Cell-culture and assay laboratories need a single-use 96-well microplate with its own lid. Samples stay in it for hours or days in an incubator. The lid must keep dust out and slow evaporation but still let gas through. Staff and readers look through it from above and below, so it must be clear. Water that condenses under the lid must not wander from one well to the next. A lid that has been taken off must go back only one way round.

People and robots handle the plates, in standard nests, readers and stackers. The outside may be wiped with 70% ethanol. Used plates are thrown away; they are neither washed nor autoclaved. This is a cheap consumable, and cost weighs heavily.

The maker is a plastics firm with its own toolroom, moulding, forming, welding, printing and clean-room packing. It buys in resin, film, sheet, labels and sterilising.

| Item | Target or limit |
|---|---|
| Yearly volume | 2,000,000 lidded plates |
| Base (ANSI/SLAS 1) | 127.76 × 85.48 mm, ±0.25; corners R3.18 |
| Height without lid | 14.35 mm, ±0.25 |
| Base flange | 2.41 mm high, at least 1.27 mm wide |
| Body above flange, for standard lids | 122.5–124.5 × 80.5–82.3 mm |
| Wells (ANSI/SLAS 4) | 8 × 12 at 9 mm; A1 14.38 mm from left edge, 11.24 mm from back edge |
| Well capacity, brim-full | at least 340 µl |
| Mass, empty, with lid | at most 75 g |
| Height with lid | at most 20 mm |
| Height a lid adds in a stack | at most 3 mm |
| Lid's lower edge above the bench | at least 5 mm |
| Force to lift the lid | at most 0.5 N |
| Robot pinch, on flange or lid | 26 N a finger, fingers 8 mm wide or more |
| Stack | six lidded plates, 300 µl in each well |
| Temperature | −20 to +60 °C |

---

**What the standards leave open**

The base, the height and the well positions are given. I can choose how the wells hang in the body, how the lid finds its place, and what holds condensate where it forms.

Three loads matter. A robot finger pushes 26 N on the flange or the lid's side. In a stack of six, the bottom lid carries five plates: 5 × (64 g + 96 × 0.3 g) is about 0.46 kg, or 4.6 N; I allow 5 N. The third is small but awkward: a hand resting on the edge of a lid that nothing holds down.

**Free-standing wells in a tray**

The simplest plate is a solid slab with 96 holes. Above the flange that is about 124 × 82 × 12 mm less 37 cm³ of wells, or 85 cm³. In polystyrene it weighs 89 g before any flange or lid, so it misses 75 g, and such thick sections cool slowly. A thin deck with wells hanging from it is light enough, but it leaves 2 mm of flat land between mouths, where a spilled drop can bridge two wells.

I choose a tray, 110 × 74 mm at its mouth, with each well standing in it as a chimney. The 9 mm pitch divides into a 6.96 mm mouth, two rims of 0.62 mm and a 0.8 mm gap. Spilled liquid falls into the gap.

The wells are 10.9 mm deep and taper 1.5° a side to 6.4 mm at their flat floor. That gives about 380 µl. With a 1 mm floor, the underside stays 2.45 mm above the bench, safe from scratches and clear of a lid below.

**Webs for the sake of the mould steel**

The chimneys thicken downwards, so the gap at their feet is only 0.61 mm. Steel that thin and 10.9 mm deep would be a fragile blade. Webs 0.8 mm thick at the root fill these necks along every row and column. They stop 1.5 mm below the rims, so the rims still stand free. Between the chimneys, full-depth steel remains only as posts where four of them meet and the diagonal gap is over 4 mm.

**Getting a robot's squeeze into the tray**

The flange hangs at the bottom of a 1.2 mm wall. If only the deck held that wall, 26 N at mid-flange would act on a lever of about 12.6 mm, or 328 N·mm. Spread over 30 mm of the 1.0 mm deck, that is some 66 MPa, above the tensile strength of polystyrene.

So twelve ribs, 0.9 mm thick, join the wall to the tray and run down to the flange's shoulder. There are two at each end, three along row A and five along row H. One stands in the middle of each long side, where a gripper normally presses. Their roots blend into the wall at 0.4 mm radius.

**A lid that rests and does not snap**

An airtight peel-off film would slow evaporation best, but it stops gas and is awkward to refit. A snap lid has little force to work with: the lid weighs 0.19 N, so a catch could add only 0.3 N before it broke the 0.5 N limit. I let weight alone hold the lid.

A skirt drops 6.5 mm over the body. Its edge then sits 7.85 mm above the bench, and the flange stays free for fingers. Eight ribs inside the skirt centre it with 0.25 mm of play a side, and their ramped ends lead it on.

The lid stands on 14 small pads on the deck. Eight belong to the centring ribs and six sit near the corners. Without those six, about 0.7 N on a corner would tip it. With them the weakest place is the long edge, with the lid pushed aside: 0.19 N × 40.0 mm / 2.0 mm is about 3.8 N.

Two corners of plate and lid are cut at 45°, at the column 1 end. Turned round, the lid's cut corners land on the plate's square ones and it stands visibly high at that end.

**Keeping each drop over its own well**

Under a flat lid, drops creep and merge. A ring over each well gives them an edge where surface tension holds them. The rings are 0.7 mm high, 8.5 mm outside and 7.1 mm inside at the root, so a centred ring does not cover the mouth.

They hang 0.5 mm above the rims, to keep a liquid film from joining the two. With the lid pushed into a corner of its play, each ring moves 0.35 mm and still overlaps its rim by 0.13 mm all round. If the lid also twists, a corner ring moves 0.44 mm and keeps about 0.04 mm. A total play of 0.8 mm instead of 0.5 would lose that overlap.

A border rib above the tray's edge damps draughts. Air still passes up inside the skirt, between the pads and under the ribs.

**Stacking on the lid's margin**

A stack must not press on the window. The lid is 127.5 × 85 mm, so the next plate's flange stands on its margin, on a strip about 0.5 mm wide when centred. Four corner ridges, 1.2 mm high, fit between eight lugs in the hollow base, with just under 0.4 mm clear a side. Chamfers on the ridges and 45° slopes on the lugs lead the plate in from about 1.3 mm off centre.

**Clear polystyrene, moulded twice**

Both pieces are medical polystyrene. It is clear, cheap and stiff, and stands the temperatures and the ethanol wipe. Polypropylene is hazy. Polycarbonate costs more and offers heat resistance that nobody asked for.

At two million a year, both are injection moulded with a straight pull. A thermoformed lid would need cheaper tools, but each ring would leave a groove in the top face, close round the view into its well.

The plate shrinks onto its 96 well pins, so these stand in the core half. Its edge gate is 10 × 0.85 mm. Filling 42.7 cm³ in one second gives 6 × 42,700 / (10 × 0.85²), about 35,000 /s of shear. The gate sits 18 mm off the middle of the row H side, in line with a rib that leads melt to the tray. It lies in a relief 0.5 mm deep, so the snapped stub stays inside the footprint, and the flange is thickened behind it.

The lid's core forms rings and ribs. Its window is 1.3 mm thick and its skirt 1.0 mm at the edge. The stiff window resists the skirt turning inwards under a pinch. A 7 × 0.75 mm gate in a 0.3 mm relief keeps the mark off the window.

**From press to bag**

No parts are bought in except packaging. Mould both pieces, snap off the gates, blow off static and inspect for flash, haze, short rings and bow. Hold the plate by its flange, lower the lid with cut corners together, then bag and box. Sterilising for cell culture is bought in; its method is still to be chosen.

**Check against the brief**

- Yearly volume: suits moulding; cycle time, cavities and piece cost must still be worked out.
- Base, height and well positions: met at nominal size, except at the gate. Its relief misses the base tolerance for about 13 mm: 85.48 − 0.5 = 84.98 mm, under the 85.23 mm allowed. It must be shallower than 0.25 mm, or the buyer must be asked to allow it.
- Flange: met at nominal size, 2.41 mm high and 1.30 mm wide at its narrowest, by the gate. That leaves only 0.03 mm, so moulded plates must be measured there; a shallower relief would widen it.
- Body: met at nominal size, 124.4 × 82.0 mm at its root, including two narrow nibs on the row H side. The length has only 0.1 mm to spare, so measure that too.
- Capacity: met, about 380 µl (at least 340).
- Mass: met, about 64 g (at most 75).
- Height with lid: met, 18.05 mm (at most 20).
- Height added in a stack: met, 2.5 mm (at most 3).
- Lid's edge: met, 7.85 mm above the bench (at least 5).
- Lifting force: met, 0.19 N (at most 0.5) in a straight lift of a dry lid; one wet with condensate is to be tested.
- One way round: met; a lid that is turned round cannot seat.
- Pinch on the flange: to be tested. I estimate 11 MPa of tension in the wall at mid-side and 46 MPa of compression at the rib's foot, but 29 MPa of tension for a narrow finger between row A's ribs. Robots should grip in the middle of the long sides; a pinch on the ends, of flange or lid, has yet to be worked out.
- Pinch on the lid: to be tested. The skirt's edge should move in about 0.7 mm. A shallow recess in the plate's wall gives 0.89 mm there, but only 0.64 mm if the lid has drifted to one side, so it may touch. A deeper recess or a stiffer skirt is needed before release.
- Stack: the load path avoids the window; to be tested at 5 N.
- Temperature and ethanol wipe: suit the material; to be tested with filled plates.
- Dust, gas exchange, evaporation and condensate control: to be tested.

Two more points stay open. Pushed fully aside, the lid overhangs the base by 0.12 mm at one end, and by up to 0.5 mm at a square corner, where its radius is smaller than the base's. That could catch in a nest or stacker, so the lid must be shorter and its corners rounder. And about 4.5 N on the middle of the window, an estimate, would bring the rings down on the rims. The buyer must be asked what press to expect there; more would need a thicker window.

design.py (build123d, millimetres) builds the pieces and their assembly, and ends with product, the parts list, where each made piece names the folder of its shop programs. Its other words: bodies: what moves as one, the first standing still; joints: a tree, each at 0 in the pose drawn; loose: taken away before the rest moves; stops: copies that meet at the end of a range; order: each copy with the way it comes from, and how far; show: about six seconds of the product at work; carries: the load of its use; yearly: how many are made in a year; spec: the ratings, loads, sizes and flows of such a product.

FILE: design.py
"""96-well chimney plate with a loose condensation-ring lid, both moulded in clear polystyrene."""
from collections import namedtuple
from math import radians, tan

from build123d import *


# Well grid, centred on the base (wells 96)
PITCH, COLUMNS, ROWS = 9, 12, 8

# Plate: base flange (SBS plate)
BASE_L, BASE_W, BASE_R = 127.76, 85.48, 3.18
PLATE_H, FLANGE_H = 14.35, 2.41
LUG_L, LUG_PROUD, LUG_X, LUG_Y = 4, 0.4, 50.5, 30.5
LUG_SLOPE = 45  # of their lower edges

# Plate: body at its root (SBS top)
BODY_L, BODY_W, BODY_R, BODY_CUT = 124.4, 81.8, 1.5, 6.4
OUTER_WALL, WALL = 1.2, 1  # flange and body, which are gripped; deck and tray
DRAFT, RIB_DRAFT = 1, 0.5
EDGE_R, BLEND_R = 0.4, 0.25
RECESS_L, RECESS_DEPTH = 20, 0.2
NIB_X, NIB_W, NIB_PROUD = 3 * PITCH, 0.9, 0.2

# Plate: tray, chimneys and ribs
TRAY_L, TRAY_W, TRAY_R = 110, 74, 2.5
MOUTH_D, CHIMNEY_D = 6.96, 8.2
WELL_DEPTH, WELL_DRAFT = 10.9, 1.5  # 380 microlitres brim-full
WEB_T, WEB_DROP = 0.8, 1.5
RIB_T = 0.9
ROOT_R, ROOT_SINK = 0.4, 0.05  # a rib's blend runs out just inside the wall
RIBS_ROW_A = (-4 * PITCH, 0, 4 * PITCH)
RIBS_ROW_H = (*RIBS_ROW_A, -2 * PITCH, 2 * PITCH)
RIBS_ENDS = (-2 * PITCH, 2 * PITCH)

LID_L, LID_W, LID_H, LID_R, LID_CUT = 127.5, 85, 9, 2.2, 7
SKIRT_T, WINDOW_T = 1, 1.3  # the skirt is measured at its edge; the stiff window keeps a gripped skirt off the plate
SKIRT_DRAFT, OUTSIDE_DRAFT, BEAD_DRAFT = 1.5, 0.5, 5  # the skirt thickens toward its root
RING_D, RING_T, RING_H = 7.8, 0.7, 0.7  # mean diameter, root width and height
BORDER_L, BORDER_W, BORDER_R = 111, 75, 3
AIR_GAP, SIDE_PLAY = 0.5, 0.5  # rings to well rims; total play on the plate
GUIDE_T, GUIDE_X, GUIDE_Y = 0.8, 4 * PITCH, 3 * PITCH
GUIDE_END, GUIDE_RAMP = 1.5, 2
PAD_L, PAD_INSET = 2.5, 1.2  # length; distance of a corner pad from the deck's corner
RIDGE_L, RIDGE_T, RIDGE_H = 15, 1.1, 1.2
RIDGE_LEAD, STACK_PLAY = 0.5, 0.7  # chamfer; total play between the next plate's lugs
LID_LIFT = 25

# Gates, each sunk in a relief in the -y side, clear of the grip
Gate = namedtuple("Gate", "x width thickness sink")
PLATE_GATE = Gate(x=2 * PITCH, width=10, thickness=0.85, sink=0.5)  # a rib here leads the melt to the tray
LID_GATE = Gate(x=48, width=7, thickness=0.75, sink=0.3)
RELIEF_MARGIN, RELIEF_ANGLE = 2, 30

BODY_H = PLATE_H - FLANGE_H
DECK_L, DECK_W = (size - 2 * BODY_H * tan(radians(DRAFT)) for size in (BODY_L, BODY_W))
ROOM_L, ROOM_W = BASE_L - 2 * OUTER_WALL, BASE_W - 2 * OUTER_WALL
SHOULDER_Z, UNDER_DECK_Z = FLANGE_H - WALL, PLATE_H - WALL
FLOOR_Z = PLATE_H - WELL_DEPTH
UNDER_FLOOR_Z = FLOOR_Z - WALL
CEILING_Z = LID_H - WINDOW_T
PAD_H = RING_H + AIR_GAP
OVERLAP = CEILING_Z - PAD_H  # how far the skirt hangs below the deck
LID_SEAT = PLATE_H - OVERLAP


def keyed_outline(length, width, cut, radius):
    """A rounded rectangle with both corners cut at the column 1 end."""
    with BuildSketch() as outline:
        Rectangle(length, width)
        chamfer(outline.vertices().group_by(Axis.X)[0], cut)
        fillet(outline.vertices(), radius)
    return outline.sketch


def relieved(outline, gate):
    """The outline, set back round its gate."""
    with BuildSketch() as sketch:
        add(outline)
        with Locations((gate.x, outline.bounding_box().min.Y)):
            Trapezoid(gate.width + 2 * RELIEF_MARGIN, gate.sink, RELIEF_ANGLE, align=(Align.CENTER, Align.MIN), mode=Mode.SUBTRACT)
    return sketch.sketch


def gate_stub(gate, width):
    """What stays when the gate is snapped off, drawn as long as its relief is deep."""
    with BuildPart() as stub, Locations((gate.x, -width / 2, 0)):
        Box(gate.width, 2 * gate.sink, gate.thickness, align=(Align.CENTER, Align.MIN, Align.MIN))
    return stub.part


def facing_down(z):
    return Plane((0, 0, z), x_dir=(1, 0, 0), z_dir=(0, 0, -1))


def edges_at(builder, z):
    return builder.edges().filter_by(Plane.XY).filter_by_position(Axis.Z, z - 0.01, z + 0.01)


def well():
    """The room of one flat-bottomed well, its floor on z = 0."""
    with BuildPart() as room:
        with BuildSketch(facing_down(WELL_DEPTH)):
            Circle(MOUTH_D / 2)
        extrude(amount=WELL_DEPTH, taper=WELL_DRAFT)
        fillet(edges_at(room, 0), BLEND_R)
    return room.part


def tie_rib(tray_half, body_half):
    """A rib on the +x side, from the tray to the outer wall. It runs down to the flange's shoulder and takes the grip there."""
    tray, wall = tray_half + WALL / 2, body_half - OUTER_WALL / 2
    inside, lean = body_half - OUTER_WALL + ROOT_SINK, (UNDER_DECK_Z - SHOULDER_Z) * tan(radians(DRAFT))
    foot = [(wall, SHOULDER_Z), (tray + WALL, SHOULDER_Z), (tray - WALL, UNDER_FLOOR_Z), (tray, FLOOR_Z)]
    with BuildPart() as rib:
        with BuildSketch(Plane.XZ):
            Polygon((tray, UNDER_DECK_Z), (wall, UNDER_DECK_Z), *foot, align=None)
        extrude(amount=RIB_T / 2, both=True)
        draft(rib.faces().filter_by(Axis.Y), Plane.XY.offset(UNDER_DECK_Z), -RIB_DRAFT)

        # It blends into a strip of that wall
        with BuildSketch(Plane.XZ):
            Polygon((inside, SHOULDER_Z), (wall, SHOULDER_Z), (wall, UNDER_DECK_Z), (inside - lean, UNDER_DECK_Z), align=None)
        extrude(amount=RIB_T, both=True)
        fillet(rib.edges().filter_by(lambda edge: edge.is_interior and edge.center().X > inside - lean), ROOT_R)
    return rib.part


def make_plate():
    """The base lies on z = 0, well A1 toward -x and +y."""
    body = keyed_outline(BODY_L, BODY_W, BODY_CUT, BODY_R)
    base = relieved(RectangleRounded(BASE_L, BASE_W, BASE_R), PLATE_GATE)
    well_room = well()
    end_rib, side_rib = tie_rib(TRAY_L / 2, BODY_L / 2), tie_rib(TRAY_W / 2, BODY_W / 2)
    with BuildPart() as plate:
        # Flange and keyed body
        with BuildSketch():
            add(base)
        extrude(amount=FLANGE_H, taper=DRAFT)
        fillet(edges_at(plate, FLANGE_H), BLEND_R)
        add(gate_stub(PLATE_GATE, BASE_W))
        with BuildSketch(Plane.XY.offset(FLANGE_H)):
            add(body)
        extrude(amount=BODY_H, taper=DRAFT)
        fillet(edges_at(plate, PLATE_H), EDGE_R)

        # Shallow recess in the middle of each long wall
        with BuildSketch(facing_down(PLATE_H)):
            with GridLocations(0, DECK_W + 2 * (WALL - RECESS_DEPTH), 1, 2):
                Rectangle(RECESS_L, 2 * WALL)
        extrude(amount=BODY_H, taper=DRAFT, mode=Mode.SUBTRACT)

        # Two narrow nibs up the wall along row H
        with BuildSketch(Plane.XY.offset(FLANGE_H)), Locations((0, -BODY_W / 2 - NIB_PROUD)), GridLocations(2 * NIB_X, 0, 2, 1):
            Rectangle(NIB_W, OUTER_WALL, align=(Align.CENTER, Align.MIN))
        extrude(amount=BODY_H - EDGE_R, taper=DRAFT)

        # Hollow base; the sloping lower edges of eight lugs lead it onto the lid or plate below
        with BuildSketch():
            RectangleRounded(ROOM_L, ROOM_W, BASE_R - OUTER_WALL)
            with GridLocations(2 * LUG_X, ROOM_W, 2, 2):
                SlotOverall(LUG_L, 2 * LUG_PROUD, mode=Mode.SUBTRACT)
            with GridLocations(ROOM_L, 2 * LUG_Y, 2, 2):
                SlotOverall(LUG_L, 2 * LUG_PROUD, rotation=90, mode=Mode.SUBTRACT)
            with Locations((PLATE_GATE.x, -ROOM_W / 2)):  # keeps the rim thick behind the gate
                SlotOverall(PLATE_GATE.width + 2 * RELIEF_MARGIN, 2 * LUG_PROUD, mode=Mode.SUBTRACT)
        extrude(amount=SHOULDER_Z, taper=DRAFT, mode=Mode.SUBTRACT)
        with BuildSketch():
            RectangleRounded(ROOM_L, ROOM_W, BASE_R - OUTER_WALL)
        extrude(amount=SHOULDER_Z, taper=LUG_SLOPE, mode=Mode.SUBTRACT)
        with BuildSketch(Plane.XY.offset(SHOULDER_Z)):
            add(body)
            offset(amount=-OUTER_WALL)
        extrude(amount=UNDER_DECK_Z - SHOULDER_Z, taper=DRAFT, mode=Mode.SUBTRACT)

        # The tray hangs from the deck; ribs tie it to the outer wall
        with BuildSketch(facing_down(UNDER_DECK_Z)):
            RectangleRounded(TRAY_L + 2 * WALL, TRAY_W + 2 * WALL, TRAY_R + WALL)
        extrude(amount=WELL_DEPTH, taper=DRAFT)
        fillet(edges_at(plate, UNDER_FLOOR_Z), EDGE_R)
        fillet(edges_at(plate, UNDER_DECK_Z), BLEND_R)
        with Locations([Location((x, 0), 90) for x in RIBS_ROW_A] + [Location((x, 0), -90) for x in RIBS_ROW_H]):
            add(side_rib)
        with PolarLocations(0, 2), Locations([(0, y) for y in RIBS_ENDS]):
            add(end_rib)
        with BuildSketch(facing_down(PLATE_H)):
            RectangleRounded(TRAY_L, TRAY_W, TRAY_R)
        extrude(amount=WELL_DEPTH, taper=DRAFT, mode=Mode.SUBTRACT)
        fillet(plate.faces(Select.LAST).filter_by(Plane.XY).sort_by(Axis.Z)[0].edges(), BLEND_R)

        # Webs along every column and row end below the rims, so that each rim stands free
        with BuildSketch(Plane.XY.offset(FLOOR_Z)), GridLocations(PITCH, 0, COLUMNS, 1):
            Rectangle(WEB_T, TRAY_W + WALL)
        extrude(amount=WELL_DEPTH - WEB_DROP, taper=RIB_DRAFT)
        with BuildSketch(Plane.XY.offset(FLOOR_Z)), GridLocations(0, PITCH, 1, ROWS):
            Rectangle(TRAY_L + WALL, WEB_T)
        extrude(amount=WELL_DEPTH - WEB_DROP, taper=RIB_DRAFT)

        # Chimneys and flat-bottomed wells
        foot_r = CHIMNEY_D / 2 + WELL_DEPTH * tan(radians(RIB_DRAFT))
        with Locations((0, 0, FLOOR_Z)), GridLocations(PITCH, PITCH, COLUMNS, ROWS):
            Cone(foot_r, CHIMNEY_D / 2, WELL_DEPTH, align=(Align.CENTER, Align.CENTER, Align.MIN))
            add(well_room, mode=Mode.SUBTRACT)
    return plate.part


def condensation_ring():
    """One ring, hanging from z = 0."""
    root, tip = RING_T / 2, RING_T / 2 - RING_H * tan(radians(BEAD_DRAFT))
    with BuildPart() as ring:
        with BuildSketch(Plane.XZ), Locations((RING_D / 2, 0)):
            Polygon((root, 0), (-root, 0), (-tip, -RING_H), (tip, -RING_H), align=None)
        revolve(axis=Axis.Z)
    return ring.part


def skirt_rib(deck_half, lid_half, guide):
    """A pad on the +x skirt that rests on the deck. As a guide it goes on down: a ramp leads in, and its face centres the lid."""
    face, back = deck_half + SIDE_PLAY / 2, lid_half - SKIRT_T / 2
    ramp_z = GUIDE_END + GUIDE_RAMP
    pad = [(back, CEILING_Z), (face - PAD_L - PAD_H * tan(radians(BEAD_DRAFT)), CEILING_Z), (face - PAD_L, OVERLAP)]
    ramp = [(face, OVERLAP), (face + (OVERLAP - ramp_z) * tan(radians(DRAFT)), ramp_z), (lid_half - SKIRT_T, GUIDE_END), (back, GUIDE_END)]
    with BuildPart() as rib:
        with BuildSketch(Plane.XZ):
            Polygon(*pad, *(ramp if guide else [(back, OVERLAP)]), align=None)
        extrude(amount=GUIDE_T / 2, both=True)
        draft(rib.faces().filter_by(Axis.Y), Plane.XY.offset(CEILING_Z), -RIB_DRAFT)
    return rib.part


def stacking_ridges():
    """Four corner ridges on z = 0 that fit between the lugs of an SBS plate; their chamfer leads it down."""
    length, width = (room - 2 * LUG_PROUD - STACK_PLAY for room in (ROOM_L, ROOM_W))
    outline = keyed_outline(length, width, BODY_CUT, BODY_R)
    with BuildPart() as ridges:
        with BuildSketch():
            add(outline)
        extrude(amount=RIDGE_H, taper=BEAD_DRAFT)
        chamfer(edges_at(ridges, RIDGE_H), RIDGE_LEAD)
        with BuildSketch(facing_down(RIDGE_H)):
            add(outline)
            offset(amount=-RIDGE_T)
            Rectangle(length - 2 * RIDGE_L, LID_W)
            Rectangle(LID_L, width - 2 * RIDGE_L)
        extrude(amount=RIDGE_H, taper=BEAD_DRAFT, mode=Mode.SUBTRACT)
    return ridges.part


def make_lid():
    """The skirt's edge lies on z = 0, the cut corners toward -x."""
    outline = relieved(keyed_outline(LID_L, LID_W, LID_CUT, LID_R), LID_GATE)
    ring, ridges = condensation_ring(), stacking_ridges()
    end_guide, end_pad = (skirt_rib(DECK_L / 2, LID_L / 2, guide) for guide in (True, False))
    side_guide, side_pad = (skirt_rib(DECK_W / 2, LID_W / 2, guide) for guide in (True, False))
    corner_x, corner_y = DECK_L / 2 - PAD_INSET, DECK_W / 2 - PAD_INSET
    with BuildPart() as lid:
        # Window and skirt
        with BuildSketch():
            add(outline)
        extrude(amount=LID_H, taper=OUTSIDE_DRAFT)
        fillet(edges_at(lid, LID_H), EDGE_R)
        with BuildSketch():
            add(outline)
            offset(amount=-SKIRT_T)
        extrude(amount=CEILING_Z, taper=SKIRT_DRAFT, mode=Mode.SUBTRACT)
        fillet(edges_at(lid, CEILING_Z), BLEND_R)
        add(gate_stub(LID_GATE, LID_W))

        # Border rib, a baffle against draughts, and a ring over every well
        with BuildSketch(facing_down(CEILING_Z)):
            RectangleRounded(BORDER_L, BORDER_W, BORDER_R)
        extrude(amount=RING_H, taper=BEAD_DRAFT)
        with BuildSketch(Plane.XY.offset(CEILING_Z - RING_H)):
            RectangleRounded(BORDER_L - 2 * RING_T, BORDER_W - 2 * RING_T, BORDER_R - RING_T)
        extrude(amount=RING_H, taper=BEAD_DRAFT, mode=Mode.SUBTRACT)
        with Locations((0, 0, CEILING_Z)), GridLocations(PITCH, PITCH, COLUMNS, ROWS):
            add(ring)

        # Two guide ribs on each side
        with PolarLocations(0, 2), GridLocations(0, 2 * GUIDE_Y, 1, 2):
            add(end_guide)
        with PolarLocations(0, 2, start_angle=90), GridLocations(0, 2 * GUIDE_X, 1, 2):
            add(side_guide)

        # A pad in each square corner and at both ends of each cut one keeps the lid from tipping
        with Locations((corner_x, 0), (BODY_CUT - corner_x, 0)), PolarLocations(0, 2, start_angle=90):
            add(side_pad)
        with GridLocations(0, 2 * (corner_y - BODY_CUT), 1, 2):
            add(end_pad, rotation=(0, 0, 180))

        # Stacking ridges
        with Locations((0, 0, LID_H)):
            add(ridges)
    return lid.part


if __name__ == "__main__":
    assembly = Compound(children=[
        Location((0, 0, 0)) * make_plate(),  # Plate-1
        Location((0, 0, LID_SEAT)) * make_lid(),  # Lid-1
    ])

UP = [0, 0, 1]
LID_GRIP = [0, -LID_W / 2, LID_SEAT + LID_H / 2]
PLATE_GRIP = [0, -BASE_W / 2, FLANGE_H / 2]  # the flange, which is wider than the lid
LID_WEIGHT, WHOLE_WEIGHT = 0.19, 0.63  # N, empty
SQUEEZE = 26  # N, the top of a plate gripper's usual range

product = {
    "name": "96-well microplate with condensation-ring lid",
    "yearly": 2000000,
    "pieces": {
        "Plate": {"folder": "plate", "material": "PS medical", "finish": "clear"},
        "Lid": {"folder": "lid", "material": "PS medical", "finish": "clear"},
    },
    "bodies": {"plate": ["Plate-1"], "lid": ["Lid-1"]},
    # The lid comes right off, and when seated it can also shift by its side play; only the lift is a joint
    "joints": [{"name": "lift", "type": "slide", "on": "plate", "moves": "lid", "at": [0, 0, PLATE_H], "axis": UP, "range": [0, LID_LIFT], "loose": True}],
    "stops": [{"joint": "lift", "at": 0, "between": ["Lid-1", "Plate-1"]}],
    "order": [{"put": ["Plate-1"]}, {"put": ["Lid-1"], "from": UP, "travel": LID_LIFT}],
    "show": [{"move": {"lift": LID_LIFT}, "seconds": 3}, {"move": {"lift": 0}, "seconds": 3}],
    "carries": [{"on": ["Lid-1"], "newtons": 5}],  # about five filled and lidded plates stacked on top
    "spec": {
        "size": [BASE_L, BASE_W, LID_SEAT + LID_H + RIDGE_H], "grams": 64,
        "mates": [["Plate-1", "SBS plate"], ["Plate-1", "SBS top"], ["Plate-1", "wells 96"], ["Lid-1", "SBS lid"]],
        # Only condensate wets the lid, and ethanol is a 70% wipe of the outside
        "wetted": ["Plate-1", "Lid-1"], "meets": ["water", "ethanol"], "range_c": [-20, 60],
        # Each load is one finger of a pinch, which the opposite finger balances
        "loads": [{"on": "Plate-1", "newtons": SQUEEZE, "way": [0, 1, 0], "at": PLATE_GRIP}, {"on": "Lid-1", "newtons": SQUEEZE, "way": [0, 1, 0], "at": LID_GRIP}],
        # Nothing snaps or rubs in a straight lift: weight is the only force, except in a nest
        "acts": [
            {"act": "plate lid off", "joint": "lift", "from": 0, "to": LID_LIFT, "grip": "Lid-1", "at": LID_GRIP, "hold": "Plate-1",
             "by": [], "curve": [[0, 0], [0.1, LID_WEIGHT], [OVERLAP, LID_WEIGHT], [LID_LIFT, LID_WEIGHT]], "source": "worked"},
            {"act": "plate lid on", "joint": "lift", "from": LID_LIFT, "to": 0, "grip": "Lid-1", "at": LID_GRIP, "hold": "Plate-1",
             "by": [], "curve": [[LID_LIFT, -LID_WEIGHT], [OVERLAP, -LID_WEIGHT], [0.1, -LID_WEIGHT], [0, 0]], "source": "worked"},
            {"act": "lift", "mate": "bench", "from": 0, "to": 50, "grip": "Plate-1", "at": PLATE_GRIP,
             "by": [], "curve": [[0, 0], [0.1, WHOLE_WEIGHT], [50, WHOLE_WEIGHT]], "source": "worked"},
            {"act": "plate in nest", "mate": "SBS nest", "from": 0, "to": 5, "grip": "Plate-1", "at": PLATE_GRIP,
             "by": ["spring of the nest"], "curve": [[0, -WHOLE_WEIGHT], [2.5, -WHOLE_WEIGHT], [3.5, 3], [4.8, 1], [5, 5]], "source": "usual values"},
            {"act": "stack on another lidded plate", "mate": "SBS lid", "from": 0, "to": 10, "grip": "Plate-1", "at": PLATE_GRIP,
             "by": [], "curve": [[0, -WHOLE_WEIGHT], [9.9, -WHOLE_WEIGHT], [10, 0]], "source": "worked"},
        ],
    },
}
